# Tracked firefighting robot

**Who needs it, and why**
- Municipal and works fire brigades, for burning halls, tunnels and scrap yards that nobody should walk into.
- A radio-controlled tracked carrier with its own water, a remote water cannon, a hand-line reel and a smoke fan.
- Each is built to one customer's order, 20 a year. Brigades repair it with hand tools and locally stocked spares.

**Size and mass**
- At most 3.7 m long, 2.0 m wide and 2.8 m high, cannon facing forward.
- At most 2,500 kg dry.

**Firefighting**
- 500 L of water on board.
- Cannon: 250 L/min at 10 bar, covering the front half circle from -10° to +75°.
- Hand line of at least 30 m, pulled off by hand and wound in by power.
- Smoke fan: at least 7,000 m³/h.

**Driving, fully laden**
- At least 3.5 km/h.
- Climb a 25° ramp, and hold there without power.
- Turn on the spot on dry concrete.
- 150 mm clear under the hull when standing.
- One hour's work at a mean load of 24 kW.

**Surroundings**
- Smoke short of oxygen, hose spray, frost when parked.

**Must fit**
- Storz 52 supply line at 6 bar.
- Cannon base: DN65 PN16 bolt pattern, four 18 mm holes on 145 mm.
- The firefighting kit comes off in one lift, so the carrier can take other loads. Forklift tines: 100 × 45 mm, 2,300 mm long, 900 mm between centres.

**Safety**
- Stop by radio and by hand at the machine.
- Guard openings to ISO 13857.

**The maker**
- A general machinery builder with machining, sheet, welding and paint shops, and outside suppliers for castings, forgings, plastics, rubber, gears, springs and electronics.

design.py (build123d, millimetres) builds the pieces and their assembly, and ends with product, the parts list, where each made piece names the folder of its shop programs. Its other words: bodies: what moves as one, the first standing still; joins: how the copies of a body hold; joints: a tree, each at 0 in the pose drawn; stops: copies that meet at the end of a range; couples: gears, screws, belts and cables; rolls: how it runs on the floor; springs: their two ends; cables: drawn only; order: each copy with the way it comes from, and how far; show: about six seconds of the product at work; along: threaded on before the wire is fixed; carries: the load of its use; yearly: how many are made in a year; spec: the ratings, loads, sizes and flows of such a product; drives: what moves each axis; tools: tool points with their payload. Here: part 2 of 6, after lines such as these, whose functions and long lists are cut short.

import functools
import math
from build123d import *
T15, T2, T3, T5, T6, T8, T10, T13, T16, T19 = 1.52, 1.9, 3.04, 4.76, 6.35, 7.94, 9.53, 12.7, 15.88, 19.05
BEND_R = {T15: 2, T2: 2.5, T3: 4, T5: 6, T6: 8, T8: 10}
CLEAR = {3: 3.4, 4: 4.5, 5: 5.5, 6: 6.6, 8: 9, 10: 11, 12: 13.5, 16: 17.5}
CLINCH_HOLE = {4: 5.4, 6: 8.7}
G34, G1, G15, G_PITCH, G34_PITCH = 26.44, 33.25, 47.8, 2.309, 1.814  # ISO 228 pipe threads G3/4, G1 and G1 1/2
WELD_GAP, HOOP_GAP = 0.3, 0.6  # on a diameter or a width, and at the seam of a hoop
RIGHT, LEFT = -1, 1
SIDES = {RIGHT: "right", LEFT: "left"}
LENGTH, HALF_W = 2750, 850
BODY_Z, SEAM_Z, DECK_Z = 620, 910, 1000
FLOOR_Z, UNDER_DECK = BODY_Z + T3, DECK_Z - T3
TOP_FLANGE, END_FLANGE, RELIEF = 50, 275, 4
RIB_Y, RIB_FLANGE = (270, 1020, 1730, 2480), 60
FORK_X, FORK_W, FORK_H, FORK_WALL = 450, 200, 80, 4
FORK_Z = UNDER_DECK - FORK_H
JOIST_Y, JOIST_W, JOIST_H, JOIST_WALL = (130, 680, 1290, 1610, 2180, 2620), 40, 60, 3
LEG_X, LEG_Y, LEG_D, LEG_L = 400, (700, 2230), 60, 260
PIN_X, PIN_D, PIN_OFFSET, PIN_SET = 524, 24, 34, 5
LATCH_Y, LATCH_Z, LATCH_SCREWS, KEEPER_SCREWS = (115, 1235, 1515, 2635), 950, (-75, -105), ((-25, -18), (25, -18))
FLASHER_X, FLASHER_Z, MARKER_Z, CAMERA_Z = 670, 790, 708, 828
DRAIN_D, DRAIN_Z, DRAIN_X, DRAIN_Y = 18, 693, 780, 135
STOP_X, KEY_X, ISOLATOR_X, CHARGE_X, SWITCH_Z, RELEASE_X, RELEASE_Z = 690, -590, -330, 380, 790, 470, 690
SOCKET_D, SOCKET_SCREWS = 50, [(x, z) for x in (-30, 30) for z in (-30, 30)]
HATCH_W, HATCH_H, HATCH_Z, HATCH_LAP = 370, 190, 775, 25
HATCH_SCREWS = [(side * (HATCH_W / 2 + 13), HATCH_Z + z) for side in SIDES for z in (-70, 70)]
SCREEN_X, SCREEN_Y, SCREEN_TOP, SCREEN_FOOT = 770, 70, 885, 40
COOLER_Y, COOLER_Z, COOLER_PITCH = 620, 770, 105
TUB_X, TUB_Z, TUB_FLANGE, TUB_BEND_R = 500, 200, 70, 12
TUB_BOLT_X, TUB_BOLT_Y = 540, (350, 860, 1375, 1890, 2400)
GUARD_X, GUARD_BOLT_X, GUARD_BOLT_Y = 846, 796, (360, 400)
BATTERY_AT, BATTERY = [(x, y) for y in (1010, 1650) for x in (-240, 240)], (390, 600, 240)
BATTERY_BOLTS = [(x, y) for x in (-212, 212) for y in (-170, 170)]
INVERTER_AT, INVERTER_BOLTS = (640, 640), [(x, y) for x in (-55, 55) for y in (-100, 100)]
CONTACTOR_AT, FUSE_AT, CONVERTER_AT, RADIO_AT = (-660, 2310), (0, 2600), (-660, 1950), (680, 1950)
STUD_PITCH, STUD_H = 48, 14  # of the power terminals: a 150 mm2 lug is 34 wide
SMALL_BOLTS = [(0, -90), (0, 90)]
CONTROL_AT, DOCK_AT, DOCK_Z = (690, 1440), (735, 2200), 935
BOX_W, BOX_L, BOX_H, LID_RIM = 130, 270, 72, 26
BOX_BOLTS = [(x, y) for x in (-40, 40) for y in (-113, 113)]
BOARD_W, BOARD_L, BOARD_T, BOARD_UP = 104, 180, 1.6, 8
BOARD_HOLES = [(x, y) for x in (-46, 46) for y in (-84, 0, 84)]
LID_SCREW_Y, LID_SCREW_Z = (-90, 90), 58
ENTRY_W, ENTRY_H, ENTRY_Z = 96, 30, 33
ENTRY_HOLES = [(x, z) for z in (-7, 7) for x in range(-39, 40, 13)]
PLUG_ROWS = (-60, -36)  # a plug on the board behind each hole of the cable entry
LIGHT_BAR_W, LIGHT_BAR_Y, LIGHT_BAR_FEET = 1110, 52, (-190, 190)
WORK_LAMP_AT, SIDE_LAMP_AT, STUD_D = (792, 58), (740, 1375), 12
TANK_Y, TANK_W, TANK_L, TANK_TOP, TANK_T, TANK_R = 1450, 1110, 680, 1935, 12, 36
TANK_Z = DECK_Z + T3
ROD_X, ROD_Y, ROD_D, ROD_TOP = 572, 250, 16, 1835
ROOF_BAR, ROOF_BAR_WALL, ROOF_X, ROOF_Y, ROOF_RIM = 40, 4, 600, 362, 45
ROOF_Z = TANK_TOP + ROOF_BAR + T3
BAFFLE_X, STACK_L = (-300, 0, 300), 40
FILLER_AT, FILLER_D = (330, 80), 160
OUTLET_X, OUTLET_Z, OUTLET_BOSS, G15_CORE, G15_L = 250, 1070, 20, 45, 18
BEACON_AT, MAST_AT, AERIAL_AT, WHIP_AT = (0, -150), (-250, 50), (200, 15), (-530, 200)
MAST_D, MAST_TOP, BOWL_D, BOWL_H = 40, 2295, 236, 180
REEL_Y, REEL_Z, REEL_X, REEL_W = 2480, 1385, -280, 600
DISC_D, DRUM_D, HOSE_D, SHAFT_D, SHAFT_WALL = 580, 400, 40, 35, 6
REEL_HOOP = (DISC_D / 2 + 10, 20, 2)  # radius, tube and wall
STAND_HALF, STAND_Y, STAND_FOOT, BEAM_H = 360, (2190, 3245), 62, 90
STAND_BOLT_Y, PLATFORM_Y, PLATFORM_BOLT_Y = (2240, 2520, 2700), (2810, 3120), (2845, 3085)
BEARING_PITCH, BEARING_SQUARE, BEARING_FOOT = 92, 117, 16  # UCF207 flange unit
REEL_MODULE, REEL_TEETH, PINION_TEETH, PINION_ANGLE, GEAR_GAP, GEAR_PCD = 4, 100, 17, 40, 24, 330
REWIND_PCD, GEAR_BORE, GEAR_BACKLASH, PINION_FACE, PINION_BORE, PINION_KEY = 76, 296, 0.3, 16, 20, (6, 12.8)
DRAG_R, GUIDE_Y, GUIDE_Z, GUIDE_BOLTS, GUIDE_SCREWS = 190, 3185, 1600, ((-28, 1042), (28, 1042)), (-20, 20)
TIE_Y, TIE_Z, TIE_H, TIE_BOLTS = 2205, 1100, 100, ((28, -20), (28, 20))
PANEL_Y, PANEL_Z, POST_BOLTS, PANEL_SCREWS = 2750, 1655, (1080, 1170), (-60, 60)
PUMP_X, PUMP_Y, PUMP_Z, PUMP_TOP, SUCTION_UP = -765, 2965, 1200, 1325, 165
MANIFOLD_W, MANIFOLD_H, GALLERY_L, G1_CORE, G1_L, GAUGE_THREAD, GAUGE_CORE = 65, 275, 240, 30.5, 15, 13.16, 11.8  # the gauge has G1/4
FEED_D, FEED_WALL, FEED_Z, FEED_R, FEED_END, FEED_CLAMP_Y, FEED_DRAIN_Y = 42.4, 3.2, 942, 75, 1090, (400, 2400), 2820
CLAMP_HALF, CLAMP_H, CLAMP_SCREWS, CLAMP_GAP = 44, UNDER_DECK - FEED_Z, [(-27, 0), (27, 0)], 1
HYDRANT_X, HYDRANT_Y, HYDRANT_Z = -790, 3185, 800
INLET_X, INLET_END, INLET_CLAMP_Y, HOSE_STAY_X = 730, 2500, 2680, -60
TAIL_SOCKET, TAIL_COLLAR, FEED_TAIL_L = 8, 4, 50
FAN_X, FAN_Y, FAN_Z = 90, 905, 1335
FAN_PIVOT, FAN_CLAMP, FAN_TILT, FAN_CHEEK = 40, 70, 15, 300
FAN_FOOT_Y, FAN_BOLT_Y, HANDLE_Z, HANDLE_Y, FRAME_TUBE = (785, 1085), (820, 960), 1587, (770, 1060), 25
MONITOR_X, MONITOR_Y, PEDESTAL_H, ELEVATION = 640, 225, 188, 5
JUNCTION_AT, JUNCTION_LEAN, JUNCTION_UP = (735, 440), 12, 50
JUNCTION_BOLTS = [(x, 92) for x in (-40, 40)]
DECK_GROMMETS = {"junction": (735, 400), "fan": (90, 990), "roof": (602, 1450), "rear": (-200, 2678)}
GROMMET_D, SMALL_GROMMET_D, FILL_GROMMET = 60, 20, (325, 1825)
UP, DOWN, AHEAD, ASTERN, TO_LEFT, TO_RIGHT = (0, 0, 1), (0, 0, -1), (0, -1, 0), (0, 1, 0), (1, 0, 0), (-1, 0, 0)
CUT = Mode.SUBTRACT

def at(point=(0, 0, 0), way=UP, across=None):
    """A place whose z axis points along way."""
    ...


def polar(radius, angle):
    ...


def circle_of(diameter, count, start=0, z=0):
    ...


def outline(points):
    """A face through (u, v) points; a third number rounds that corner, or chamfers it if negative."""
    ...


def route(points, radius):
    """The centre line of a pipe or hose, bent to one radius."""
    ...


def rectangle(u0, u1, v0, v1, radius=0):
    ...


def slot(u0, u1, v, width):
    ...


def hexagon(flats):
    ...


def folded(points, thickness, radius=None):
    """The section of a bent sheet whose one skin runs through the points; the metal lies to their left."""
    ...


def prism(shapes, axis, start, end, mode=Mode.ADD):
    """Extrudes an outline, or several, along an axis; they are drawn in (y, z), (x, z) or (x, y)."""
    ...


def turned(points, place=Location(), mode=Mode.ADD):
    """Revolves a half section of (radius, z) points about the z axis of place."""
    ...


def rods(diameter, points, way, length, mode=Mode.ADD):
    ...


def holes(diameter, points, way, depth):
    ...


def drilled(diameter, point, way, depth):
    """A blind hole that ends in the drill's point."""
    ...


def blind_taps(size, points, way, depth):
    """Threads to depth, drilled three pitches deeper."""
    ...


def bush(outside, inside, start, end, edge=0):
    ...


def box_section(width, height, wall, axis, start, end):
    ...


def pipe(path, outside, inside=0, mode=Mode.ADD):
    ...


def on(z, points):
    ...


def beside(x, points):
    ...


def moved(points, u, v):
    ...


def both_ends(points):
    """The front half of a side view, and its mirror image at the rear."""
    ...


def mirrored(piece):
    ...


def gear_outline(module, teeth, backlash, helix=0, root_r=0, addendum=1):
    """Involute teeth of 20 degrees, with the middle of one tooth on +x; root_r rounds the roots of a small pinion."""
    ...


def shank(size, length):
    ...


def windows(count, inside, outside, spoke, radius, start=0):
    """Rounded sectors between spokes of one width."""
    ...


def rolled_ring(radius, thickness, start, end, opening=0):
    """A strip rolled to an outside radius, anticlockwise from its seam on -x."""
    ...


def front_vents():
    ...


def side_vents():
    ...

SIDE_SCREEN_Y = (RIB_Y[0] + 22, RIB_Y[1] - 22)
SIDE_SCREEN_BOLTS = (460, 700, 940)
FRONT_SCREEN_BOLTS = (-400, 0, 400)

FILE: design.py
def floor_nuts(side):
    """The clinch nuts in one sponson's floor."""
    points = moved(INVERTER_BOLTS, side * INVERTER_AT[0], INVERTER_AT[1]) + [(side * (SCREEN_X - SCREEN_FOOT + 14), y) for y in SIDE_SCREEN_BOLTS]
    if side == LEFT:
        return points + moved(BOX_BOLTS, *CONTROL_AT) + moved(SMALL_BOLTS, *RADIO_AT) + moved(SMALL_BOLTS, *DOCK_AT)
    return points + [p for place in (CONTACTOR_AT, CONVERTER_AT) for p in moved(SMALL_BOLTS, *place)]


def side_panel(side):
    wall, out = side * HALF_W, (side, 0, 0)
    skin = [(side * TUB_X, BODY_Z), (wall, BODY_Z), (wall, SEAM_Z), (side * (HALF_W - TOP_FLANGE), SEAM_Z)]
    with BuildPart() as part:
        prism(folded(skin[::side], T3), "y", T3, LENGTH - T3)
        prism(side_vents(), "x", wall, wall - side * T3, CUT)
        holes(DRAIN_D, beside(wall - side * T3, both_ends([(DRAIN_Y, DRAIN_Z)])), out, T3)
        holes(CLINCH_HOLE[6], [(wall - side * T3, y, LATCH_Z + z) for y in LATCH_Y for z in LATCH_SCREWS], out, T3)
        bolts = [(side * TUB_BOLT_X, y) for y in TUB_BOLT_Y] + [(side * GUARD_BOLT_X, v) for y in GUARD_BOLT_Y for v in (y, LENGTH - y)]
        holes(CLEAR[10], on(BODY_Z, bolts), UP, T3)
        holes(CLINCH_HOLE[6], on(BODY_Z, floor_nuts(side)), UP, T3)
    return part.part


def make_side_panel_left():
    return side_panel(LEFT)


def make_side_panel_right():
    return side_panel(RIGHT)


def end_panel():
    """The web and the two flanges that reach in between the side panels."""
    bend, low, high = BEND_R[T3] + T3, TUB_X - 0.5, HALF_W - TOP_FLANGE - 0.5
    prism(rectangle(-HALF_W, HALF_W, BODY_Z, SEAM_Z, bend), "y", 0, T3)
    prism([rectangle(-low - RELIEF, low + RELIEF, BODY_Z, BODY_Z + bend + RELIEF), rectangle(-high - RELIEF, high + RELIEF, SEAM_Z - bend - RELIEF, SEAM_Z)], "y", 0, T3, CUT)
    prism(folded([(0, BODY_Z + 20), (0, BODY_Z), (END_FLANGE, BODY_Z)], T3), "x", -low, low)
    prism(folded([(TOP_FLANGE, SEAM_Z), (0, SEAM_Z), (0, SEAM_Z - 20)], T3), "x", -high, high)


def make_front_panel():
    with BuildPart() as part:
        end_panel()
        prism(front_vents(), "y", 0, T3, CUT)
        holes(DRAIN_D, [(side * DRAIN_X, 0, DRAIN_Z) for side in SIDES], ASTERN, T3)
        holes(CLEAR[STUD_D], [(0, 0, CAMERA_Z), *[(side * FLASHER_X, 0, z) for side in SIDES for z in (FLASHER_Z, MARKER_Z)]], ASTERN, T3)
        holes(CLINCH_HOLE[6], [(x, SCREEN_Y + SCREEN_FOOT - 14, BODY_Z) for x in FRONT_SCREEN_BOLTS], UP, T3)
    return part.part


REAR_SWITCHES = [("Stop button", -STOP_X, SWITCH_Z), ("Stop button", STOP_X, SWITCH_Z), ("Key switch", KEY_X, SWITCH_Z), *[("Brake release", side * RELEASE_X, RELEASE_Z) for side in SIDES]]
CHARGE_SCREWS, ISOLATOR_SCREWS = (moved(SOCKET_SCREWS, x, SWITCH_Z) for x in (CHARGE_X, ISOLATOR_X))


def make_rear_panel():
    """Lies as the front panel does; turned round, x changes its sign."""
    through = lambda d, points: holes(d, [(-x, 0, z) for x, z in points], ASTERN, T3)
    with BuildPart() as part:
        end_panel()
        prism(rectangle(-HATCH_W / 2, HATCH_W / 2, HATCH_Z - HATCH_H / 2, HATCH_Z + HATCH_H / 2, 20), "y", 0, T3, CUT)
        through(22.5, [(x, z) for _, x, z in REAR_SWITCHES])
        through(SOCKET_D, [(CHARGE_X, SWITCH_Z), (ISOLATOR_X, SWITCH_Z)])
        through(CLINCH_HOLE[6], HATCH_SCREWS + CHARGE_SCREWS)
        through(CLEAR[6], ISOLATOR_SCREWS)
        holes(CLINCH_HOLE[6], [(-x, LENGTH - y, BODY_Z) for x, y in moved(SMALL_BOLTS, *FUSE_AT)], UP, T3)
    return part.part


def make_hatch_cover():
    """Lies over the fuses, and lets the cooling air out."""
    x, z = HATCH_W / 2 + HATCH_LAP, HATCH_H / 2 + HATCH_LAP
    with BuildPart() as part:
        prism(rectangle(-x, x, -z, z, 12), "z", 0, T3)
        prism([slot(u - 45, u + 45, v, 10) for u in (-120, 0, 120) for v in range(-72, 73, 24)], "z", 0, T3, CUT)
        holes(CLEAR[6], on(0, moved(HATCH_SCREWS, 0, -HATCH_Z)), UP, T3)
    return part.part


RIB_HOLES = ((600, 760), (740, 760))


def rib_window(x, z, more=0):
    return rectangle(x - 50 - more, x + 50 + more, z - 90 - more, z + 90 + more, 40 + more)


def make_edge_trim():
    """A rubber channel round a window that cables pass."""
    with BuildPart() as part:
        prism(rib_window(0, 0, 8), "y", -1.5, T5 + 1.5)
        prism(rib_window(0, 0, 8), "y", 0, T5, CUT)
        prism(rib_window(0, 0), "y", 0, T5)
        prism(rib_window(0, 0, -1.5), "y", -1.5, T5 + 1.5, CUT)
    return part.part


def make_body_rib():
    """Stands at y = 0 on the left, with its flange to the rear."""
    inner, outer, under = TUB_X + 2, HALF_W - T3, SEAM_Z - T3
    shelf, top = HALF_W - TOP_FLANGE - 10, FORK_Z - T5 - BEND_R[T5]
    with BuildPart() as part:
        prism([(inner, FLOOR_Z), (outer, FLOOR_Z, -10), (outer, under, -10), (shelf + 6, under), (shelf + 6, top - 6), (shelf, top - 6), (shelf, top), (inner, top)], "y", 0, T5)
        prism(folded([(RIB_FLANGE, FORK_Z), (0, FORK_Z), (0, top - 1)], T5), "x", inner, shelf)
        prism([rib_window(*place) for place in RIB_HOLES], "y", 0, T5, CUT)
        prism(slot(PIN_X - PIN_SET, PIN_X + PIN_SET, PIN_OFFSET, CLEAR[12]), "z", FORK_Z - T5, FORK_Z, CUT)
    return part.part


def make_deck_pin():
    """Two stand at opposite corners. Each is set in its slot to the first pallet, and then tightened."""
    with BuildPart() as part:
        turned([(0, 0), (PIN_D / 2, 0), (PIN_D / 2, 26), (3, 62), (0, 62)])
        blind_taps(12, [(0, 0, 0)], UP, 22)
    return part.part


def screen(start, end, bolts):
    """An upright sheet at y = 0 with a foot toward +y."""
    prism(folded([(0, SCREEN_TOP - FLOOR_Z), (0, 0), (SCREEN_FOOT, 0)], T2), "x", start, end)
    holes(CLEAR[6], [(x, SCREEN_FOOT - 14, 0) for x in bolts], UP, T2)


def make_front_screen():
    with BuildPart() as part:
        screen(-640, 640, FRONT_SCREEN_BOLTS)
        holes(SMALL_GROMMET_D, [(0, 0, CAMERA_Z - FLOOR_Z)], ASTERN, T2)
    return part.part


@functools.cache
def make_side_screen_left():
    height = COOLER_Z - FLOOR_Z
    with BuildPart() as part:
        screen(*SIDE_SCREEN_Y, SIDE_SCREEN_BOLTS)
        prism([Pos(COOLER_Y, height) * face for inside in (22, 34, 46) for face in windows(4, inside, inside + 9, 5, 2, 45)], "y", 0, T2, CUT)
        holes(CLINCH_HOLE[4], [(COOLER_Y + k * COOLER_PITCH / 2, 0, height + k * COOLER_PITCH / 2) for k in (-1, 1)], ASTERN, T2)
    return part.part


def make_side_screen_right():
    return mirrored(make_side_screen_left())


def make_cooling_fan():
    with BuildPart() as part:
        prism(rectangle(-60, 60, -60, 60, 7), "z", 0, 38)
        prism(windows(7, 24, 57, 8, 2), "z", 0, 38, CUT)
        holes(CLEAR[4], circle_of(COOLER_PITCH * math.sqrt(2), 4, 45), UP, 38)
    return part.part


def make_latch():
    """The origin is on top of its keeper, y is up and z out."""
    # Base, lever, threaded loop and safety catch are one closed piece
    with BuildPart() as part:
        prism(rectangle(-22, 22, -118, -58, 4), "z", 0, 3)
        prism([(-52, 6), (-56, 22, 4), (-128, 16, 3), (-128, 10), (-112, 8), (-112, 3), (-60, 3)], "x", -22, -9)
        prism([(-52, 6), (-56, 22, 4), (-128, 16, 3), (-128, 10), (-112, 8), (-112, 3), (-60, 3)], "x", 9, 22)
        prism(rectangle(-128, -116, 10, 15), "x", -10, 10)
        pipe(route([(-16, -70, 12), (-16, 3, 8), (16, 3, 8), (16, -70, 12)], 5), 6)
        holes(CLEAR[6], [(0, y, 0) for y in LATCH_SCREWS], UP, 3)
    return part.part


def make_latch_keeper():
    with BuildPart() as part:
        prism(rectangle(-33, 33, -28, -8, 6), "z", 0, 3)
        prism([(-28, 0), (0, 0), (0, 12), (5, 13), (5, 18, 2), (-8, 18, 4), (-28, 4)], "x", -10, 10)
        holes(CLEAR[6], on(0, KEEPER_SCREWS), UP, 3)
    return part.part


def make_lashing_ring():
    """y is up and z out."""
    # The weld-on saddle and the ring that its spring holds flat are one piece
    with BuildPart() as part:
        prism([(-20, 0), (20, 0), (10, 20, 8), (-10, 20, 8)], "x", -22, 22)
        prism(rectangle(-34, 34, -30, 28, 6), "z", 0, 3)
        pipe(route([(-10, 0, 9), (-42, 0, 9), (-42, -96, 9), (42, -96, 9), (42, 0, 9), (10, 0, 9)], 30), 11)
    return part.part


def make_reflector():
    with BuildPart() as part:
        prism(rectangle(-30, 30, -14, 14, 12), "z", 0, 5)
    return part.part


# ---------------------------------------------------------------- lamps and switches; each lamp has a hollow stud toward -z for its lead

def stud(points=((0, 0, 0),)):
    rods(STUD_D, points, DOWN, 20)
    holes(7, on(-20, points), UP, 20)


def make_flasher():
    with BuildPart() as part:
        prism(rectangle(-56, 56, -52, 52, 22), "z", 0, 26)
        fillet(part.edges().group_by(Axis.Z)[-1], 9)
        rods(24, [(x, y, 26) for x in (-28, 0, 28) for y in (-16, 16)], UP, 2)
        stud()
    return part.part


def make_marker_lamp():
    with BuildPart() as part:
        prism(rectangle(-40, 40, -24, 24, 12), "z", 0, 20)
        fillet(part.edges().group_by(Axis.Z)[-1], 6)
        stud()
    return part.part


def make_drive_camera():
    with BuildPart() as part:
        turned([(0, 0), (20, 0), (20, 16, 4), (11, 16), (11, 22, 1), (7, 22), (7, 20), (0, 20)])
        stud()
    return part.part


LAMP_UP = 72


def make_work_lamp():
    """Shines toward -y."""
    with BuildPart() as part:
        turned([(0, -42), (30, -42, 6), (54, -6), (58, -6), (58, 24, 3), (47, 24), (47, 18), (0, 18)], at((0, 0, LAMP_UP), AHEAD))
        prism([Pos(0, LAMP_UP) * Rot(0, 0, angle) * outline(rectangle(52, 64, -7, 7, 4)) for angle in range(0, 360, 45)], "y", -24, -6)
        prism([rectangle(x - 2, x + 2, LAMP_UP - 44, LAMP_UP + 44, 1.5) for x in (-24, -12, 0, 12, 24)], "y", 0, 46)
        prism(rectangle(-22, 22, -16, 16, 6), "z", 0, 26)
        stud()
    return part.part


def make_work_lamp_lens():
    with BuildPart() as part:
        turned([(0, 18), (47, 18), (47, 23), (0, 23)], at((0, 0, LAMP_UP), AHEAD))
        rods(22, [(0, -23, LAMP_UP), *[(x, -23, LAMP_UP + z) for x, z, _ in circle_of(60, 7)]], AHEAD, 2)
    return part.part


def make_side_lamp():
    with BuildPart() as part:
        turned([(0, -34), (20, -34, 8), (38, -6), (40, 16, 3), (33, 16), (33, 12), (0, 12)], at((0, 0, LAMP_UP), AHEAD))
        turned([(0, 0), (20, 0), (20, 8, -2), (10, 8), (10, LAMP_UP - 20), (0, LAMP_UP - 20)])
        stud()
    return part.part


def make_side_lamp_lens():
    with BuildPart() as part:
        turned([(0, 12), (33, 12), (33, 24, 10), (0, 24)], at((0, 0, LAMP_UP), AHEAD))
    return part.part


def make_light_bar():
    half = LIGHT_BAR_W / 2
    with BuildPart() as part:
        prism([(-36, 38, 3), (14, 38, 6), (38, 52, 6), (38, 96, 6), (14, 110, 6), (-36, 110, 3)], "x", -half, half)
        prism(rectangle(16 - half, half - 16, 48, 100, 6), "y", -36, -30, CUT)
        prism([rectangle(20, 40, z, z + 5) for z in (58, 71, 84)], "x", 16 - half, half - 16, CUT)
        for x in LIGHT_BAR_FEET:
            prism([(-44, 0), (30, 0), (14, 40), (-30, 40), (-44, 10)], "x", x - 45, x + 45)
        stud([(x, 0, 0) for x in LIGHT_BAR_FEET])
    return part.part


def make_light_bar_lens():
    half = LIGHT_BAR_W / 2 - 16
    with BuildPart() as part:
        prism(rectangle(-half, half, 48, 100, 6), "y", -34, -30)
        rods(38, [(x, -34, 74) for x in range(-506, 507, 46)], AHEAD, 2)
    return part.part


def panel_switch(neck):
    """The M22 neck that passes through the panel."""
    # The contact block behind the ring nut is drawn as part of the neck
    rods(22, [(0, 0, 0)], DOWN, neck)


def make_stop_button():
    with BuildPart() as part:
        turned([(0, 0), (30, 0), (30, 3), (14, 3), (14, 20), (20, 22), (20, 34, 7), (0, 34)])
        panel_switch(45)
    return part.part


def make_key_switch():
    with BuildPart() as part:
        prism(rectangle(-35, 35, -35, 35, 8), "z", 0, 22)
        prism(rectangle(-28, 28, -7, 7, 6), "z", 22, 44)
        panel_switch(50)
    return part.part


def make_brake_release():
    """A T handle that pulls a Bowden cable, and locks out with a quarter turn."""
    with BuildPart() as part:
        turned([(0, 0), (16, 0), (16, 8, -1), (6, 8), (6, 34), (0, 34)])
        prism(rectangle(-38, 38, -9, 9, 8), "z", 34, 50)
        panel_switch(45)
    return part.part


def make_charge_socket():
    with BuildPart() as part:
        prism(rectangle(-40, 40, -40, 40, 8), "z", 0, 6)
        turned([(0, -50), (SOCKET_D / 2 - 0.5, -50, -2), (SOCKET_D / 2 - 0.5, 0), (30, 0), (30, 48, 4), (0, 48)])
        holes(CLEAR[6], on(0, SOCKET_SCREWS), UP, 6)
    return part.part


ISOLATOR_DEPTH = 64


def make_isolator():
    """Its face lies against the back of the panel at z = 0, and its lockable knob stands through."""
    with BuildPart() as part:
        prism(rectangle(-50, 50, -45, 45, 10), "z", -ISOLATOR_DEPTH, 0)
        rods(SOCKET_D - 1, [(0, 0, 0)], UP, 12)
        prism(rectangle(-23, 23, -6, 6, 5), "z", 12, 34)
        rods(18, [(side * STUD_PITCH / 2, 0, -ISOLATOR_DEPTH) for side in SIDES], DOWN, STUD_H)
        prism(rectangle(-1.5, 1.5, -30, 30), "z", -ISOLATOR_DEPTH - 24, -ISOLATOR_DEPTH)
        holes(6, on(0, SOCKET_SCREWS), DOWN, 14)
    return part.part


def make_ring_nut():
    with BuildPart() as part:
        prism(hexagon(30), "z", 0, 7)
        holes(22, [(0, 0, 0)], UP, 7)
    return part.part


# ---------------------------------------------------------------- battery and electrics
# The hull is a ventilated, drained room, so each unit in it is sealed. The rubber boots over their terminals are not drawn

def make_battery():
    width, length, height = BATTERY
    with BuildPart() as part:
        prism(rectangle(-width / 2, width / 2, -length / 2, length / 2, 12), "z", 0, height)
        prism([rectangle(-228, 228, y - 30, y + 30, 6) for y in (-170, 170)], "z", 0, 5)
        rods(24, [(x, -250, height) for x in (-120, 120)], UP, 22)
        rods(16, [(0, -250, height)], UP, 16)
        holes(CLEAR[6], on(0, BATTERY_BOLTS), UP, 5)
    return part.part


INVERTER_POSTS = [(-36, -60), (0, -60), (36, -60), (-24, 60), (24, 60)]


def make_inverter():
    with BuildPart() as part:
        prism(rectangle(-70, 70, -112, 112, 8), "z", 0, 10)
        prism(rectangle(-66, 66, -86, 86, 8), "z", 10, 66)
        rods(18, on(66, INVERTER_POSTS), UP, 14)
        prism(rectangle(-24, 24, -12, 12, 3), "z", 66, 80)
        holes(CLEAR[6], on(0, INVERTER_BOLTS), UP, 10)
    return part.part


def footed(width, length, height):
    prism(rectangle(-20, 20, -102, 102, 6), "z", 0, 4)
    prism(rectangle(-width / 2, width / 2, -length / 2, length / 2, 6), "z", 0, height)
    holes(CLEAR[6], on(0, SMALL_BOLTS), UP, 4)


CONTACTOR_H, CONTACTOR_Y = 86, 38


def make_contactor():
    """Two in series: a bar links their outer posts, and a barrier parts these from the cables' posts."""
    with BuildPart() as part:
        footed(90, 150, 30)
        rods(70, [(0, end * CONTACTOR_Y, 30) for end in (-1, 1)], UP, CONTACTOR_H - 30)
        rods(16, [(side * STUD_PITCH / 2, end * CONTACTOR_Y, CONTACTOR_H) for side in SIDES for end in (-1, 1)], UP, STUD_H)
        prism(rectangle(-STUD_PITCH / 2 - 14, -STUD_PITCH / 2 + 14, -CONTACTOR_Y - 14, CONTACTOR_Y + 14, 4), "z", CONTACTOR_H + 4, CONTACTOR_H + 9)
        prism(rectangle(-1.5, 1.5, -70, 70), "z", CONTACTOR_H - 2, CONTACTOR_H + 30)
    return part.part


FUSE_ROWS = {"plus": (-50, 56), "minus": (10, 100)}  # y and height of each row of studs
FUSE_STUDS = [(k - 3.5) * STUD_PITCH for k in range(8)]


def make_fuse_box():
    """Two stepped rows of studs between barriers; the fuses lie under the lid that faces the hatch."""
    width = len(FUSE_STUDS) * STUD_PITCH
    with BuildPart() as part:
        footed(width, 150, FUSE_ROWS["plus"][1])
        prism(rectangle(-width / 2, width / 2, -20, 75, 6), "z", 0, FUSE_ROWS["minus"][1])
        prism(rectangle(-170, 170, 40, 75, 6), "z", 0, 190)
        for y, top in FUSE_ROWS.values():
            rods(16, [(x, y, top) for x in FUSE_STUDS], UP, STUD_H)
            prism([rectangle(x + STUD_PITCH / 2 - 1.5, x + STUD_PITCH / 2 + 1.5, y - 24, y + 24) for x in FUSE_STUDS[:-1]], "z", top, top + 34)
    return part.part


def make_converter():
    with BuildPart() as part:
        footed(130, 156, 60)
        prism([rectangle(x - 3, x + 3, 46, 61) for x in range(-50, 51, 10)], "y", -78, 78, CUT)
    return part.part


def make_radio():
    with BuildPart() as part:
        footed(100, 140, 42)
    return part.part


DOCK_NOSE = 16


def make_dock_socket():
    """Its raised nose sheds water and floats 5 each way; the plug's skirt comes down over it after the pins have caught."""
    top = DOCK_Z - FLOOR_Z
    with BuildPart() as part:
        footed(100, 150, top - DOCK_NOSE)
        prism([(-35, top - DOCK_NOSE), (35, top - DOCK_NOSE), (35, top, -6), (-35, top, -6)], "y", -55, 55)
    return part.part


def make_dock_plug():
    """Hangs under z = 0."""
    face = DOCK_Z + 4 - UNDER_DECK
    with BuildPart() as part:
        prism(rectangle(-50, 50, -75, 75, 6), "z", face - DOCK_NOSE, 0)
        prism(rectangle(-41, 41, -61, 61, 4), "z", face - DOCK_NOSE, face, CUT)
        holes(6, on(0, DOCK_SCREWS), DOWN, 14)
    return part.part


DOCK_SCREWS = [(0, -55), (0, 55)]


def tray(half_x, half_y, rim, thickness, gap=0.5):
    """A floor on z = 0 with four rims folded up; the corners are left open."""
    bend = BEND_R[thickness] + thickness
    x, y = half_x - bend - gap, half_y - bend - gap
    prism(folded([(-half_x, rim), (-half_x, 0), (half_x, 0), (half_x, rim)], thickness), "y", -y, y)
    prism(folded([(-half_y, rim), (-half_y, 0), (half_y, 0), (half_y, rim)], thickness), "x", -x, x)


def drawn_tray(half_x, half_y, rim):
    """A floor on z = 0 with a seamless rim."""
    prism(rectangle(-half_x, half_x, -half_y, half_y, 3 + T15), "z", 0, rim)
    prism(rectangle(T15 - half_x, half_x - T15, T15 - half_y, half_y - T15, 3), "z", T15, rim, CUT)


BOSS_DEPTH = 8


def make_control_box():
    """The board's posts and the lid's bosses are blind, so only the sealed floor screws and the cable entry pass through."""
    with BuildPart() as part:
        drawn_tray(BOX_W / 2, BOX_L / 2, BOX_H)
        holes(CLEAR[6], on(0, BOX_BOLTS), UP, T15)
        rods(6, on(T15, BOARD_HOLES), UP, BOARD_UP - T15)
        holes(3, on(BOARD_UP, BOARD_HOLES), DOWN, 6)
        for side in SIDES:
            mouths = [(side * BOX_W / 2, y, LID_SCREW_Z) for y in LID_SCREW_Y]
            rods(9, mouths, (-side, 0, 0), BOSS_DEPTH + 1.5)
            holes(4, mouths, (-side, 0, 0), BOSS_DEPTH)
        prism(rectangle(-ENTRY_W / 2, ENTRY_W / 2, ENTRY_Z - ENTRY_H / 2, ENTRY_Z + ENTRY_H / 2, 5), "y", -BOX_L / 2, T15 - BOX_L / 2, CUT)
    return part.part


def make_sealing_washer():
    with BuildPart() as part:
        bush(11, 6.4, 0, 1)
    return part.part


GASKET_T, GASKET_SQUEEZE, LID_PLAY = 6, 2, 0.3
LID_TOP = BOX_H + GASKET_T - GASKET_SQUEEZE + T15


def make_control_lid():
    """Lies on its back."""
    half = BOX_W / 2 + T15 + LID_PLAY
    with BuildPart() as part:
        drawn_tray(half, BOX_L / 2 + T15 + LID_PLAY, LID_RIM)
        holes(CLEAR[4], [(-half, y, LID_TOP - LID_SCREW_Z) for y in LID_SCREW_Y], TO_LEFT, 2 * half)
    return part.part


def make_lid_gasket():
    with BuildPart() as part:
        prism(rectangle(-BOX_W / 2 - LID_PLAY, BOX_W / 2 + LID_PLAY, -BOX_L / 2 - LID_PLAY, BOX_L / 2 + LID_PLAY, 3), "z", 0, GASKET_T)
        prism(rectangle(9 - BOX_W / 2, BOX_W / 2 - 9, 9 - BOX_L / 2, BOX_L / 2 - 9, 4), "z", 0, GASKET_T, CUT)
    return part.part


def make_cable_entry():
    # Each hole has a membrane that grips its cable or stays shut; all are drawn open
    with BuildPart() as part:
        prism(rectangle(-ENTRY_W / 2, ENTRY_W / 2, -ENTRY_H / 2, ENTRY_H / 2, 5), "z", -T15, 0)
        prism(rectangle(-ENTRY_W / 2 - 3, ENTRY_W / 2 + 3, -ENTRY_H / 2 - 2, ENTRY_H / 2 + 2, 6), "z", 0, 4)
        prism(rectangle(-ENTRY_W / 2 - 0.6, ENTRY_W / 2 + 0.6, -ENTRY_H / 2 - 0.6, ENTRY_H / 2 + 0.6, 5), "z", -T15 - 2, -T15)
        holes(9, on(4, ENTRY_HOLES), DOWN, 8)
    return part.part


def plug_at(number):
    x, z = ENTRY_HOLES[number]
    return x, PLUG_ROWS[z > 0]


def bare_board():
    with BuildPart() as part:
        prism(rectangle(-BOARD_W / 2, BOARD_W / 2, -BOARD_L / 2, BOARD_L / 2), "z", 0, BOARD_T)
        holes(3.2, on(0, BOARD_HOLES), UP, BOARD_T)
    return part.part


def make_vehicle_board():
    return bare_board()


def make_monitor_board():
    return bare_board()


# ---------------------------------------------------------------- deck pallet

STAND_X = {RIGHT: REEL_X - STAND_HALF, LEFT: REEL_X + STAND_HALF}
STAND_BOLTS = [(STAND_X[side] + side * 40, y) for side in SIDES for y in STAND_BOLT_Y]
FAN_BOLTS = [(FAN_X + side * (FAN_CHEEK - 64), y) for side in SIDES for y in FAN_BOLT_Y]
MONITOR_BOLTS = moved(circle_of(145, 4, 45), MONITOR_X, MONITOR_Y)  # DN65 PN16 flange
ROD_POINTS = [(side * ROD_X, TANK_Y + end * ROD_Y) for side in SIDES for end in (-1, 1)]
LAMP_POINTS = [(side * x, y) for x, y in (WORK_LAMP_AT, SIDE_LAMP_AT) for side in SIDES]
KEEPER_NUTS = [p for y in LATCH_Y for p in moved(KEEPER_SCREWS, y, LATCH_Z)]
CLAMP_BOLTS = [(x + side * CLAMP_HALF, y) for x, y in [*[(MONITOR_X, y) for y in FEED_CLAMP_Y], (INLET_X, INLET_CLAMP_Y)] for side in SIDES]


def pipe_notch():
    return slot(SEAM_Z - 30, FEED_Z, 0, FEED_D + 4)


def make_deck_plate():
    bend, low = BEND_R[T3] + T3, SEAM_Z + 2
    edge, near, far = HALF_W - bend - 0.5, FORK_X - FORK_W / 2 - 1, FORK_X + FORK_W / 2 + 1
    with BuildPart() as part:
        prism(folded([(HALF_W, low), (HALF_W, DECK_Z), (-HALF_W, DECK_Z), (-HALF_W, low)], T3), "y", bend + 0.5, LENGTH - bend - 0.5)
        for span in ((-edge, -far), (-near, near), (far, edge)):
            prism(folded([(LENGTH, low), (LENGTH, DECK_Z), (0, DECK_Z), (0, low)], T3), "x", *span)
        prism([(MONITOR_X + x, z, size) for z, x, size in pipe_notch()], "y", LENGTH - T3, LENGTH, CUT)
        holes(CLINCH_HOLE[6], beside(-HALF_W, KEEPER_NUTS), TO_LEFT, 2 * HALF_W)
        through = lambda d, points: holes(d, on(UNDER_DECK, points), UP, T3)
        through(CLEAR[16], MONITOR_BOLTS + ROD_POINTS)
        through(CLEAR[12], STAND_BOLTS + LAMP_POINTS + [(x, LIGHT_BAR_Y) for x in LIGHT_BAR_FEET])
        through(CLEAR[8], FAN_BOLTS + CLAMP_BOLTS + moved(JUNCTION_BOLTS, *JUNCTION_AT))
        through(CLEAR[6], moved(DOCK_SCREWS, *DOCK_AT))
        through(62, [(MONITOR_X, MONITOR_Y)])
        through(GROMMET_D, DECK_GROMMETS.values())
        through(SMALL_GROMMET_D, [FILL_GROMMET])
    return part.part


def make_fork_tube():
    """As it lies on the left."""
    with BuildPart() as part:
        box_section(FORK_W, FORK_H, FORK_WALL, "y", 0, LENGTH)
        holes(PIN_D + 1, [(PIN_X - FORK_X, RIB_Y[0] + PIN_OFFSET, -FORK_H / 2)], UP, FORK_WALL)
    return part.part


def make_deck_leg():
    """Hangs inside the hull. Set down, the pallet stands on four of them, with its cables and its inlet clear of the floor."""
    with BuildPart() as part:
        bush(LEG_D, LEG_D - 8, -LEG_L, 0)
    return part.part

def make_deck_joist():
    half = FORK_X - FORK_W / 2
    with BuildPart() as part:
        box_section(JOIST_W, JOIST_H, JOIST_WALL, "x", -half, half)
    return part.part


def make_monitor_doubler():
    """Lies under the monitor, from the fork tube to the rim."""
    with BuildPart() as part:
        prism(rectangle(FORK_X + FORK_W / 2, HALF_W - T3 - BEND_R[T3], MONITOR_Y - 110, MONITOR_Y + 110, 6), "z", -T8, 0)
        holes(CLEAR[16], on(0, MONITOR_BOLTS), DOWN, T8)
        holes(70, [(MONITOR_X, MONITOR_Y, 0)], DOWN, T8)
    return part.part


def make_deck_outrigger():
    """As it stands on the left."""
    inner, outer, top = FORK_X + FORK_W / 2, HALF_W - T3, UNDER_DECK
    with BuildPart() as part:
        prism([(inner, FORK_Z + 1), (outer, FORK_Z + 1), (outer, top, -8), (inner, top, -10)], "y", 0, T5)
        prism([(MONITOR_X + x, z, size) for z, x, size in pipe_notch()], "y", 0, T5, CUT)
    return part.part


def make_ring_brace():
    """Ties the rim behind the first lashing ring on the left to the fork tube, below the monitor's doubler."""
    with BuildPart() as part:
        prism(rectangle(FORK_X + FORK_W / 2, HALF_W - T3, FORK_Z + 1, UNDER_DECK - T8), "y", -T5 / 2, T5 / 2)
    return part.part


def make_ring_gusset():
    """Ties the rim behind an end ring to the first joist."""
    joist = JOIST_Y[0] - JOIST_W / 2
    with BuildPart() as part:
        prism([(T3, FORK_Z + 1), (joist, UNDER_DECK - JOIST_H), (joist, UNDER_DECK), (T3, UNDER_DECK, -8)], "x", -T5 / 2, T5 / 2)
    return part.part


def grommet(hole, sheet):
    # The membrane that closes round the cables is not drawn
    radius = hole / 2
    with BuildPart() as part:
        turned([(radius - 4, 3), (radius + 4, 3, 2), (radius + 4, 0), (radius, 0), (radius, -sheet), (radius + 0.8, -sheet), (radius - 1, -sheet - 4), (radius - 4, -sheet - 4)])
    return part.part


def make_grommet():
    return grommet(GROMMET_D, T3)


def make_screen_grommet():
    return grommet(SMALL_GROMMET_D, T2)


def make_roof_grommet():
    return grommet(SMALL_GROMMET_D, T3)


FEED_TOP, FEED_SPIGOT_L, DRAIN_HOLE = DECK_Z + 45, 50, 16


def feed_path():
    return route([(0, PUMP_Y - MONITOR_Y, FEED_END - FEED_Z), (0, PUMP_Y - MONITOR_Y, 0), (0, 0, 0), (0, 0, FEED_TOP - FEED_Z)], FEED_R)


def make_feed_pipe():
    """Origin under the monitor, on the pipe's level run."""
    with BuildPart() as part:
        pipe(feed_path(), FEED_D, FEED_D - 2 * FEED_WALL)
        holes(DRAIN_HOLE, [(0, FEED_DRAIN_Y - MONITOR_Y, 0)], DOWN, FEED_D)
    return part.part


def weld_socket(tube, bore):
    """The half section of a socket for a tube that ends at z = 0."""
    collar, socket = tube / 2 + 3.5, (tube + WELD_GAP) / 2
    return [(bore / 2, 0), (socket, 0), (socket, -TAIL_SOCKET, -0.5), (collar, -TAIL_SOCKET, -0.5), (collar, TAIL_COLLAR, -0.5)]


def make_feed_spigot():
    """The turned end on which the pedestal's O-ring seals; its long cone opens the ring."""
    seat = (FEED_D + 0.2) / 2
    with BuildPart() as part:
        turned([*weld_socket(FEED_D, 35), (seat, TAIL_COLLAR), (seat, FEED_SPIGOT_L - 6), (seat - 1.6, FEED_SPIGOT_L), (17.5, FEED_SPIGOT_L)])
    return part.part


DRAIN_BOSS_L = 20


def drain_boss_blank():
    spigot = (DRAIN_HOLE - WELD_GAP) / 2
    with BuildPart() as part:
        turned([(0, -FEED_WALL), (spigot, -FEED_WALL, -0.5), (spigot, 0), (12, 0), (12, DRAIN_BOSS_L, -0.5), (0, DRAIN_BOSS_L)])
    return part.part


def make_drain_boss():
    """G1/4 female."""
    with BuildPart() as part:
        add(drain_boss_blank())
        holes(GAUGE_CORE, [(0, 0, DRAIN_BOSS_L)], DOWN, DRAIN_BOSS_L + FEED_WALL)
        holes(GAUGE_THREAD, [(0, 0, DRAIN_BOSS_L)], DOWN, 14)
    return part.part


def make_drain_valve():
    """Pressure holds it shut, as drawn; it opens by itself when the line stands idle."""
    with BuildPart() as part:
        rods(GAUGE_THREAD, [(0, 0, 0)], DOWN, 11)
        prism(hexagon(19), "z", 0, 28)
        holes(8, [(0, 0, -11)], UP, 20)
        holes(8, [(0, 0, 28)], DOWN, 12)
    return part.part


def hose_tail(tube, bore, length):
    """A weld socket, and a tail whose ribs stand 0.4 into the hose."""
    crest, end = tube / 2 + 0.4, TAIL_COLLAR + length
    grooves = [p for k in (3, 2, 1) for z in [end - k * length / 4] for p in ((crest, z - 2), (crest - 1, z - 2), (crest - 1, z + 2), (crest, z + 2))]
    with BuildPart() as part:
        turned([*weld_socket(tube, bore), (crest, TAIL_COLLAR), *grooves, (crest, end, -1), (bore / 2, end)])
    return part.part


def barbs(bore, length, place):
    """The hose tail of a bought fitting; it stretches the hose by 2.5%, and its ribs stand 0.4 higher."""
    root = 1.025 * bore / 2
    ribs = [p for z in (length - 24, length - 16, length - 8) for p in ((root, z), (root + 0.4, z), (root, z + 6))]
    turned([(0, 0), (root, 0), *ribs, (root, length, -0.6), (0, length)], place)


def make_feed_tail():
    return hose_tail(FEED_D, 35, FEED_TAIL_L)


def make_pipe_clamp():
    """The half with the feet; origin on the pipe's axis, which runs along y."""
    with BuildPart() as part:
        prism(rectangle(-55, 55, CLAMP_GAP, CLAMP_H, 3), "y", -15, 15)
        prism([rectangle(side * 33, side * 60, 0, CLAMP_H - 12) for side in SIDES], "y", -15, 15, CUT)
        holes(FEED_D, [(0, -15, 0)], ASTERN, 30)
        holes(CLEAR[8], [(side * CLAMP_HALF, 0, CLAMP_H) for side in SIDES], DOWN, 12)
        blind_taps(5, on(CLAMP_GAP, CLAMP_SCREWS), UP, 16)
    return part.part


def make_clamp_cap():
    with BuildPart() as part:
        prism([(-33, -CLAMP_GAP), (-33, -28, 1), (33, -28, 1), (33, -CLAMP_GAP)], "y", -15, 15)
        holes(FEED_D, [(0, -15, 0)], ASTERN, 30)
        holes(CLEAR[5], on(0, CLAMP_SCREWS), DOWN, 28)
    return part.part


# ---------------------------------------------------------------- tank and roof; origins lie on the tank's upright axis

TANK_H = TANK_TOP - TANK_Z
OUTLET_UP = OUTLET_Z - TANK_Z
ROD_AT = [(x, y - TANK_Y) for x, y in ROD_POINTS]


def tank_plan():
    return rectangle(-TANK_W / 2, TANK_W / 2, -TANK_L / 2, TANK_L / 2, TANK_R + TANK_T)


def make_tank_tray():
    x, y, rim = TANK_W / 2 + T3 + 5, TANK_L / 2 + T3 + 5, 24
    with BuildPart() as part:
        prism(folded([(-y, rim), (-y, 0), (y, 0), (y, rim)], T3), "x", 20 - TANK_W / 2, TANK_W / 2 - 20)
        prism(folded([(-x, rim), (-x, 0), (x, 0), (x, rim)], T3), "y", 45 - ROD_Y, ROD_Y - 45)
        prism([rectangle(-ROD_X - 28, ROD_X + 28, v - 36, v + 36, 14) for v in (-ROD_Y, ROD_Y)], "z", 0, T3)
        holes(CLEAR[16], on(0, ROD_AT), UP, T3)
    return part.part


def make_tank_floor():
    with BuildPart() as part:
        prism(tank_plan(), "z", 0, TANK_T)
    return part.part


def make_tank_top():
    with BuildPart() as part:
        prism(tank_plan(), "z", 0, TANK_T)
        holes(FILLER_D + WELD_GAP, on(0, [FILLER_AT]), UP, TANK_T)
        holes(G34, on(0, [LEVEL_AT]), UP, TANK_T)
    return part.part


LEVEL_AT = (420, -120)


def make_tank_wall():
    """The left half, about its middle height. Turned over it is the right half, and its outlet becomes the overflow."""
    x, y, half = TANK_W / 2, TANK_L / 2, TANK_H / 2 - TANK_T
    with BuildPart() as part:
        prism(folded([(0, -y), (x, -y), (x, y), (0, y)], TANK_T, TANK_R), "z", -half, half)
        holes(56 + WELD_GAP, [(OUTLET_X, y, OUTLET_UP - TANK_H / 2)], AHEAD, TANK_T)
    return part.part


BAFFLE_H = TANK_H - 2 * TANK_T - 40


def make_tank_baffle():
    y = TANK_L / 2 - TANK_T
    with BuildPart() as part:
        prism(rectangle(-y, y, 0, BAFFLE_H, -70), "z", 0, TANK_T)
        holes(120, [(u, v, 0) for u in (-150, 150) for v in (220, 540)], UP, TANK_T)
    return part.part


def make_tank_web():
    """Ties the middle of an end wall to the outer baffle."""
    with BuildPart() as part:
        prism(rectangle(BAFFLE_X[-1] + TANK_T / 2, TANK_W / 2 - TANK_T, 0, BAFFLE_H, -30), "y", -TANK_T / 2, TANK_T / 2)
    return part.part


def tank_boss(bore):
    with BuildPart() as part:
        turned([(bore / 2, -TANK_T), (28, -TANK_T, -1), (28, 0), (42, 0), (42, OUTLET_BOSS, -1), (bore / 2, OUTLET_BOSS, (bore - G15) / 2 - 0.5)])
    return part.part


def make_tank_spigot():
    """G1 1/2 female. The tank valve seats on its face, and its thick wall carries the valves and the strainer."""
    return tank_boss(G15)


def make_filler_neck():
    with BuildPart() as part:
        bush(FILLER_D, FILLER_D - 16, 0, 80)
    return part.part


def make_filler_cap():
    radius = FILLER_D / 2
    with BuildPart() as part:
        turned([(0, 0), (radius - 0.3, 0), (radius - 0.3, -18), (radius + 6, -18), (radius + 6, 8, 4), (0, 8)])
    return part.part


def make_level_sensor():
    with BuildPart() as part:
        turned([(0, -TANK_T - 4), (G34 / 2, -TANK_T - 4), (G34 / 2, 0), (24, 0), (24, 22, 3), (0, 22)])
    return part.part


ROD_L = 904


def make_tie_rod():
    with BuildPart() as part:
        shank(ROD_D, ROD_L)
    return part.part


def make_spring_stack():
    """24 disc springs in series, 52 long when free. They press 1.45 kN as fitted, and 1.05 kN when the cold tank has shrunk by 3.4."""
    # The discs are drawn as one sleeve
    with BuildPart() as part:
        bush(31.5, 16.3, 0, STACK_L)
    return part.part


def make_coupling_nut():
    with BuildPart() as part:
        prism(hexagon(24), "z", -24, 24)
        holes(16, [(0, 0, -24)], UP, 48)
    return part.part


def make_roof_bar():
    half = ROOF_X - T3 - 6
    with BuildPart() as part:
        box_section(ROOF_BAR, ROOF_BAR, ROOF_BAR_WALL, "x", -half, half)
        holes(CLEAR[16], [(side * ROD_X, 0, -ROOF_BAR / 2) for side in SIDES], UP, ROOF_BAR)
    return part.part


MAST_BOLTS = circle_of(170, 4, 45)


def make_roof():
    """Lies on its back: y is mirrored."""
    flipped = lambda points: [(p[0], -p[1], 0) for p in points]
    with BuildPart() as part:
        tray(ROOF_X, ROOF_Y, ROOF_RIM, T3)
        holes(CLEAR[16], flipped(ROD_AT), UP, T3)
        holes(CLEAR[STUD_D], flipped([BEACON_AT, AERIAL_AT, WHIP_AT]), UP, T3)
        holes(CLEAR[8], flipped(moved(MAST_BOLTS, *MAST_AT)), UP, T3)
        holes(SMALL_GROMMET_D, flipped([MAST_AT]), UP, T3)
        holes(FILLER_D + 6, flipped([FILLER_AT]), UP, T3)
    return part.part


MAST_H = MAST_TOP - ROOF_Z - T6 - 14


def make_mast_plate():
    with BuildPart() as part:
        bush(236, 30, 0, T6)
        holes(CLEAR[8], MAST_BOLTS, UP, T6)
    return part.part


def make_mast_tube():
    with BuildPart() as part:
        bush(MAST_D, MAST_D - 6, 0, MAST_H)
    return part.part


def make_mast_gusset():
    with BuildPart() as part:
        prism([(MAST_D / 2, 0, -8), (114, 0), (112, 130, 120), (46, 232, 20), (MAST_D / 2, 232)], "z", -T5 / 2, T5 / 2)
        holes(40, [(66, 110, -T5 / 2)], UP, T5)
    return part.part


def make_mast_cap():
    with BuildPart() as part:
        turned([(6, -8), (MAST_D / 2 - 3.2, -8, -1), (MAST_D / 2 - 3.2, 0), (28, 0), (28, 14, -1), (6, 14)])
    return part.part


def make_camera_dome():
    with BuildPart() as part:
        turned([(0, 0), (BOWL_D / 2 - 14, 0, 84), (BOWL_D / 2, BOWL_H, 4), (0, BOWL_H)])
        stud()
    return part.part


def make_camera_head():
    with BuildPart() as part:
        turned([(0, BOWL_H), (72, BOWL_H), (72, BOWL_H + 30, 6), (0, BOWL_H + 30)])
        prism(rectangle(-66, 66, BOWL_H + 30, BOWL_H + 140, 30), "y", -60, 60)
        rods(44, [(x, -60, BOWL_H + 88) for x in (-30, 30)], AHEAD, 8)
    return part.part


def make_beacon_base():
    with BuildPart() as part:
        turned([(0, 0), (78, 0), (78, 44, 6), (0, 44)])
        stud()
    return part.part


def make_beacon_lens():
    with BuildPart() as part:
        turned([(0, 44), (78, 44), (74, 226, 18), (0, 226)])
    return part.part


def aerial(diameter, height):
    with BuildPart() as part:
        turned([(0, 0), (diameter / 2 + 8, 0), (diameter / 2 + 8, 40, -6), (diameter / 2, 40), (diameter / 2, height, diameter / 3), (0, height)])
        stud()
    return part.part


def make_radio_aerial():
    return aerial(36, 610)


def make_whip_aerial():
    return aerial(16, 270)


# ---------------------------------------------------------------- hose reel; the turning pieces have z along the shaft, toward the swivel

REEL_CENTRES = REEL_MODULE * (REEL_TEETH + PINION_TEETH) / 2
PINION_AT = (REEL_Y + polar(REEL_CENTRES, PINION_ANGLE)[0], REEL_Z - polar(REEL_CENTRES, PINION_ANGLE)[1])
DRAG_AT = (REEL_Y + polar(DRAG_R, PINION_ANGLE)[0], REEL_Z - polar(DRAG_R, PINION_ANGLE)[1])
BEARING_BOLTS = [(REEL_Y + u * BEARING_PITCH / 2, REEL_Z + v * BEARING_PITCH / 2) for u in (-1, 1) for v in (-1, 1)]
SHAFT_HALF, RISER_D, RISER_BORE, RISER_AT, RISER_LEAN, RISER_R = STAND_HALF + 50, 25, 21, 21 - REEL_W / 2, 34, 38
TUBE_HALF, JOURNAL_FIT, SHAFT_BORE = REEL_W / 2 + 20, 0.02, 19  # the journals are h7 for the bearing inserts
COIL_R, COIL_PITCH, COIL_TURNS, TAIL_L = (DRUM_D + HOSE_D) / 2, HOSE_D + 1, 13, 30
COIL_START = RISER_AT + COIL_PITCH


def reel_stand(side):
    """Its outer face lies at x = 0, and its flanges point outward."""
    bend, (y0, y1), top = BEND_R[T6] + T6, STAND_Y, DECK_Z + BEAM_H
    low, wall = DECK_Z + bend, -side * T6
    with BuildPart() as part:
        prism([(y0, low), (y0, 1165, 30), (REEL_Y - 66, REEL_Z + 70, 20), (REEL_Y + 66, REEL_Z + 70, 20), (PANEL_Y + 32, 1230, 40), (PANEL_Y + 32, top - bend - 8, 6),
               (PLATFORM_Y[0], top - bend - 8, 6), (PLATFORM_Y[0], top - bend), (PLATFORM_Y[1], top - bend), (PLATFORM_Y[1], top - bend - 8, 6), (y1, top - bend - 8, 10),
               (y1, low)], "x", wall, 0)
        prism(folded([(wall, low + 1), (wall, DECK_Z), (side * STAND_FOOT, DECK_Z)][::side], T6), "y", y0, y1)
        prism(folded([(side * STAND_FOOT, top), (wall, top), (wall, top - bend - 1)][::side], T6), "y", *PLATFORM_Y)
        lower, upper = [(2285, 1090, 14), (2580, 1090, 14), (2580, 1180, 14), (2300, 1180, 14)], [(2330, 1215, 8), (2580, 1215, 14), (2530, 1305, 14), (2405, 1305, 14)]
        prism([lower, upper] if side == LEFT else [lower], "x", wall, 0, CUT)  # on the right, the upper window would let a hand into the gears
        through = lambda d, points: holes(d, beside(wall, points), (side, 0, 0), T6)
        through(SHAFT_D + 10, [(REEL_Y, REEL_Z)])
        through(CLEAR[12], BEARING_BOLTS)
        through(CLEAR[8], moved(TIE_BOLTS, TIE_Y, TIE_Z))
        holes(CLEAR[12], [(side * 40, y, DECK_Z) for y in STAND_BOLT_Y], UP, T6)
        holes(CLEAR[10], [(side * 40, y, top) for y in PLATFORM_BOLT_Y], DOWN, T6)
        holes(CLEAR[8], [(side * 40, HYDRANT_Y + end * CLAMP_HALF, DECK_Z) for end in (-1, 1)], UP, T6)
        through(CLEAR[10], moved(GUIDE_BOLTS, GUIDE_Y, 0))
        if side == LEFT:
            through(16, [DRAG_AT])
        else:
            through(44, [PINION_AT])
            through(CLEAR[6], moved(circle_of(REWIND_PCD, 4), *PINION_AT))
            through(CLEAR[8], [(PANEL_Y, z) for z in POST_BOLTS])
    return part.part


def make_reel_stand_left():
    return reel_stand(LEFT)


def make_reel_stand_right():
    return reel_stand(RIGHT)


def make_reel_tie():
    half = STAND_HALF - T6
    with BuildPart() as part:
        tray(half, TIE_H / 2, 44, T3)
        holes(CLEAR[8], [(-half, z, y) for y, z in TIE_BOLTS], TO_LEFT, 2 * half)
    return part.part


def make_reel_shaft():
    with BuildPart() as part:
        bush(SHAFT_D, SHAFT_D - 2 * SHAFT_WALL, -TUBE_HALF, TUBE_HALF)
        drilled(RISER_D, (SHAFT_D / 2, 0, RISER_AT), TO_RIGHT, SHAFT_WALL)
        holes(RISER_BORE, [(SHAFT_D / 2, 0, RISER_AT)], TO_RIGHT, SHAFT_D / 2)
    return part.part


JOURNAL_L = SHAFT_HALF - TUBE_HALF


def reel_journal_blank():
    spigot, seat = (SHAFT_D - WELD_GAP) / 2 - SHAFT_WALL, (SHAFT_D - JOURNAL_FIT) / 2
    with BuildPart() as part:
        turned([(SHAFT_BORE / 2, -12), (spigot, -12, -0.5), (spigot, 0), (seat, 0, -2.5), (seat, JOURNAL_L, -1), (SHAFT_BORE / 2, JOURNAL_L)])
    return part.part


def make_reel_journal():
    """Welded into the end of the tube; G3/4 female."""
    with BuildPart() as part:
        add(reel_journal_blank())
        drilled(24.5, (0, 0, JOURNAL_L), DOWN, 26)
        holes(G34, [(0, 0, JOURNAL_L)], DOWN, 18)
    return part.part


def riser_path():
    end = Vector(polar(COIL_R, RISER_LEAN)) - Vector(polar(TAIL_L + TAIL_COLLAR, RISER_LEAN + 90))
    return route([(SHAFT_D / 2 - SHAFT_WALL, 0, 0), (COIL_R / math.cos(math.radians(RISER_LEAN)), 0, 0), end], RISER_R)


def make_reel_tail():
    return hose_tail(RISER_D, 19, TAIL_L)


def make_reel_riser():
    with BuildPart() as part:
        pipe(riser_path(), RISER_D, RISER_BORE)
    return part.part


def make_reel_drum():
    with BuildPart() as part:
        rolled_ring(DRUM_D / 2, T2, -REEL_W / 2, REEL_W / 2)
        prism([(0, 0), polar(DRUM_D, -5), polar(DRUM_D, 9)], "z", -REEL_W / 2, RISER_AT + 16, CUT)
    return part.part


def make_reel_disc():
    with BuildPart() as part:
        bush(DISC_D, SHAFT_D + WELD_GAP, 0, T3)
        prism(windows(6, 60, 145, 44, 14) + windows(6, 212, 266, 44, 16), "z", 0, T3, CUT)
        holes(12 + WELD_GAP, circle_of(GEAR_PCD, 6), UP, T3)
    return part.part


def hoop(radius, diameter, wall):
    """A tube rolled to a ring, with its seam on +x."""
    gap = math.degrees(HOOP_GAP / radius)
    with BuildPart() as part:
        with BuildSketch(Plane.XZ.rotated((0, 0, gap / 2))) as section:
            with Locations((radius, 0)):
                Circle(diameter / 2)
                Circle(diameter / 2 - wall, mode=CUT)
        revolve(section.sketch, Axis.Z, 360 - gap)
    return part.part


def make_reel_hoop():
    return hoop(*REEL_HOOP)


def make_gear_stud():
    with BuildPart() as part:
        turned([(0, -T3), (6, -T3, -0.5), (6, 0), (11, 0), (11, GEAR_GAP, -0.5), (0, GEAR_GAP)])
        blind_taps(8, [(0, 0, GEAR_GAP)], DOWN, 12)
    return part.part


def make_reel_gear():
    with BuildPart() as part:
        prism(gear_outline(REEL_MODULE, REEL_TEETH, GEAR_BACKLASH), "z", 0, T10)
        holes(GEAR_BORE, [(0, 0, 0)], UP, T10)
        holes(CLEAR[8], circle_of(GEAR_PCD, 6), UP, T10)
    return part.part


def pinion_blank():
    tip = REEL_MODULE * (PINION_TEETH + 2) / 2
    with BuildPart() as part:
        turned([(PINION_BORE / 2, 0), (tip, 0), (tip, PINION_FACE), (19, PINION_FACE), (19, 30, -0.5), (PINION_BORE / 2, 30, -0.5)])
    return part.part


def make_reel_pinion():
    with BuildPart() as part:
        add(pinion_blank())
        prism(Face(Wire.make_circle(60), [gear_outline(REEL_MODULE, PINION_TEETH, GEAR_BACKLASH, root_r=2).outer_wire()]), "z", 0, PINION_FACE, CUT)
        prism(rectangle(0, PINION_KEY[1], -PINION_KEY[0] / 2, PINION_KEY[0] / 2), "z", 0, 30, CUT)
        holes(6, [(0, 0, 23)], TO_LEFT, 19)
    return part.part


# The guards hang from the stand's inner face at z = 0, and keep 4 to 6 off what turns
SHROUD_R, SHROUD_H, SHROUD_HALF = REEL_MODULE * (REEL_TEETH + 2) / 2 + 4, STAND_HALF - T6 - REEL_W / 2 - T3 - 6, 49
SHROUD_OPENING = 2 * math.degrees(math.asin((SHROUD_HALF + WELD_GAP) / SHROUD_R))


def make_pinion_guard():
    """A U with a notch for the set screw's key."""
    half, legs = SHROUD_HALF, math.sqrt(SHROUD_R ** 2 - (SHROUD_HALF - T3) ** 2) - REEL_CENTRES
    with BuildPart() as part:
        prism(folded([(legs, -half), (half, -half), (half, half), (legs, half)], T3), "z", -SHROUD_H, 0)
        prism(rectangle(-5, 5, -12, 6, 4), "x", half - T3, half, CUT)
    return part.part


def make_gear_guard_band():
    with BuildPart() as part:
        rolled_ring(SHROUD_R + T3, T3, -SHROUD_H, 0, SHROUD_OPENING)
    return part.part


def make_gear_guard_ring():
    with BuildPart() as part:
        bush(2 * SHROUD_R - WELD_GAP, GEAR_PCD + 26, 0, T3)
        prism(rectangle(0, SHROUD_R, -SHROUD_HALF - WELD_GAP, SHROUD_HALF + WELD_GAP), "z", 0, T3, CUT)
    return part.part


def make_rewind_motor():
    """Origin on its face; the shaft points to -z."""
    with BuildPart() as part:
        turned([(0, 0), (48, 0), (48, 62, 4), (41, 62), (41, 190, 8), (0, 190)])
        holes(PINION_BORE + 0.4, [(0, 0, 0)], UP, 30)
        holes(6, circle_of(REWIND_PCD, 4), UP, 14)
    return part.part


def make_rewind_shaft():
    with BuildPart() as part:
        rods(PINION_BORE - 0.03, [(0, 0, 29.8)], DOWN, 66)
        prism(rectangle(0, PINION_KEY[1] - 0.3, -2.98, 2.98), "z", -34, -8)
    return part.part


DRAG_L = 80


def make_drag_brake():
    """Origin on its pad, which a spring presses on the disc: 9 N m, so the free reel doesn't run on, and 40 N pull the hose off."""
    with BuildPart() as part:
        turned([(0, 0), (6, 0, -0.5), (6, 8), (8, 8, -1), (8, DRAG_L, -1), (0, DRAG_L)])
        prism(hexagon(8), "z", DRAG_L - 8, DRAG_L, CUT)
    return part.part


GUIDE_HALF = STAND_HALF - T6 - T8


def make_guide_post():
    """Origin under the hose guide."""
    with BuildPart() as part:
        prism([(-45, DECK_Z + 20, 8), (45, DECK_Z + 20, 8), (28, GUIDE_Z + 50, 20), (-28, GUIDE_Z + 50, 20)], "z", 0, T8)
        holes(CLEAR[10], on(0, GUIDE_BOLTS), UP, T8)
        holes(CLEAR[8], [(0, GUIDE_Z + z, 0) for z in GUIDE_SCREWS], UP, T8)
    return part.part
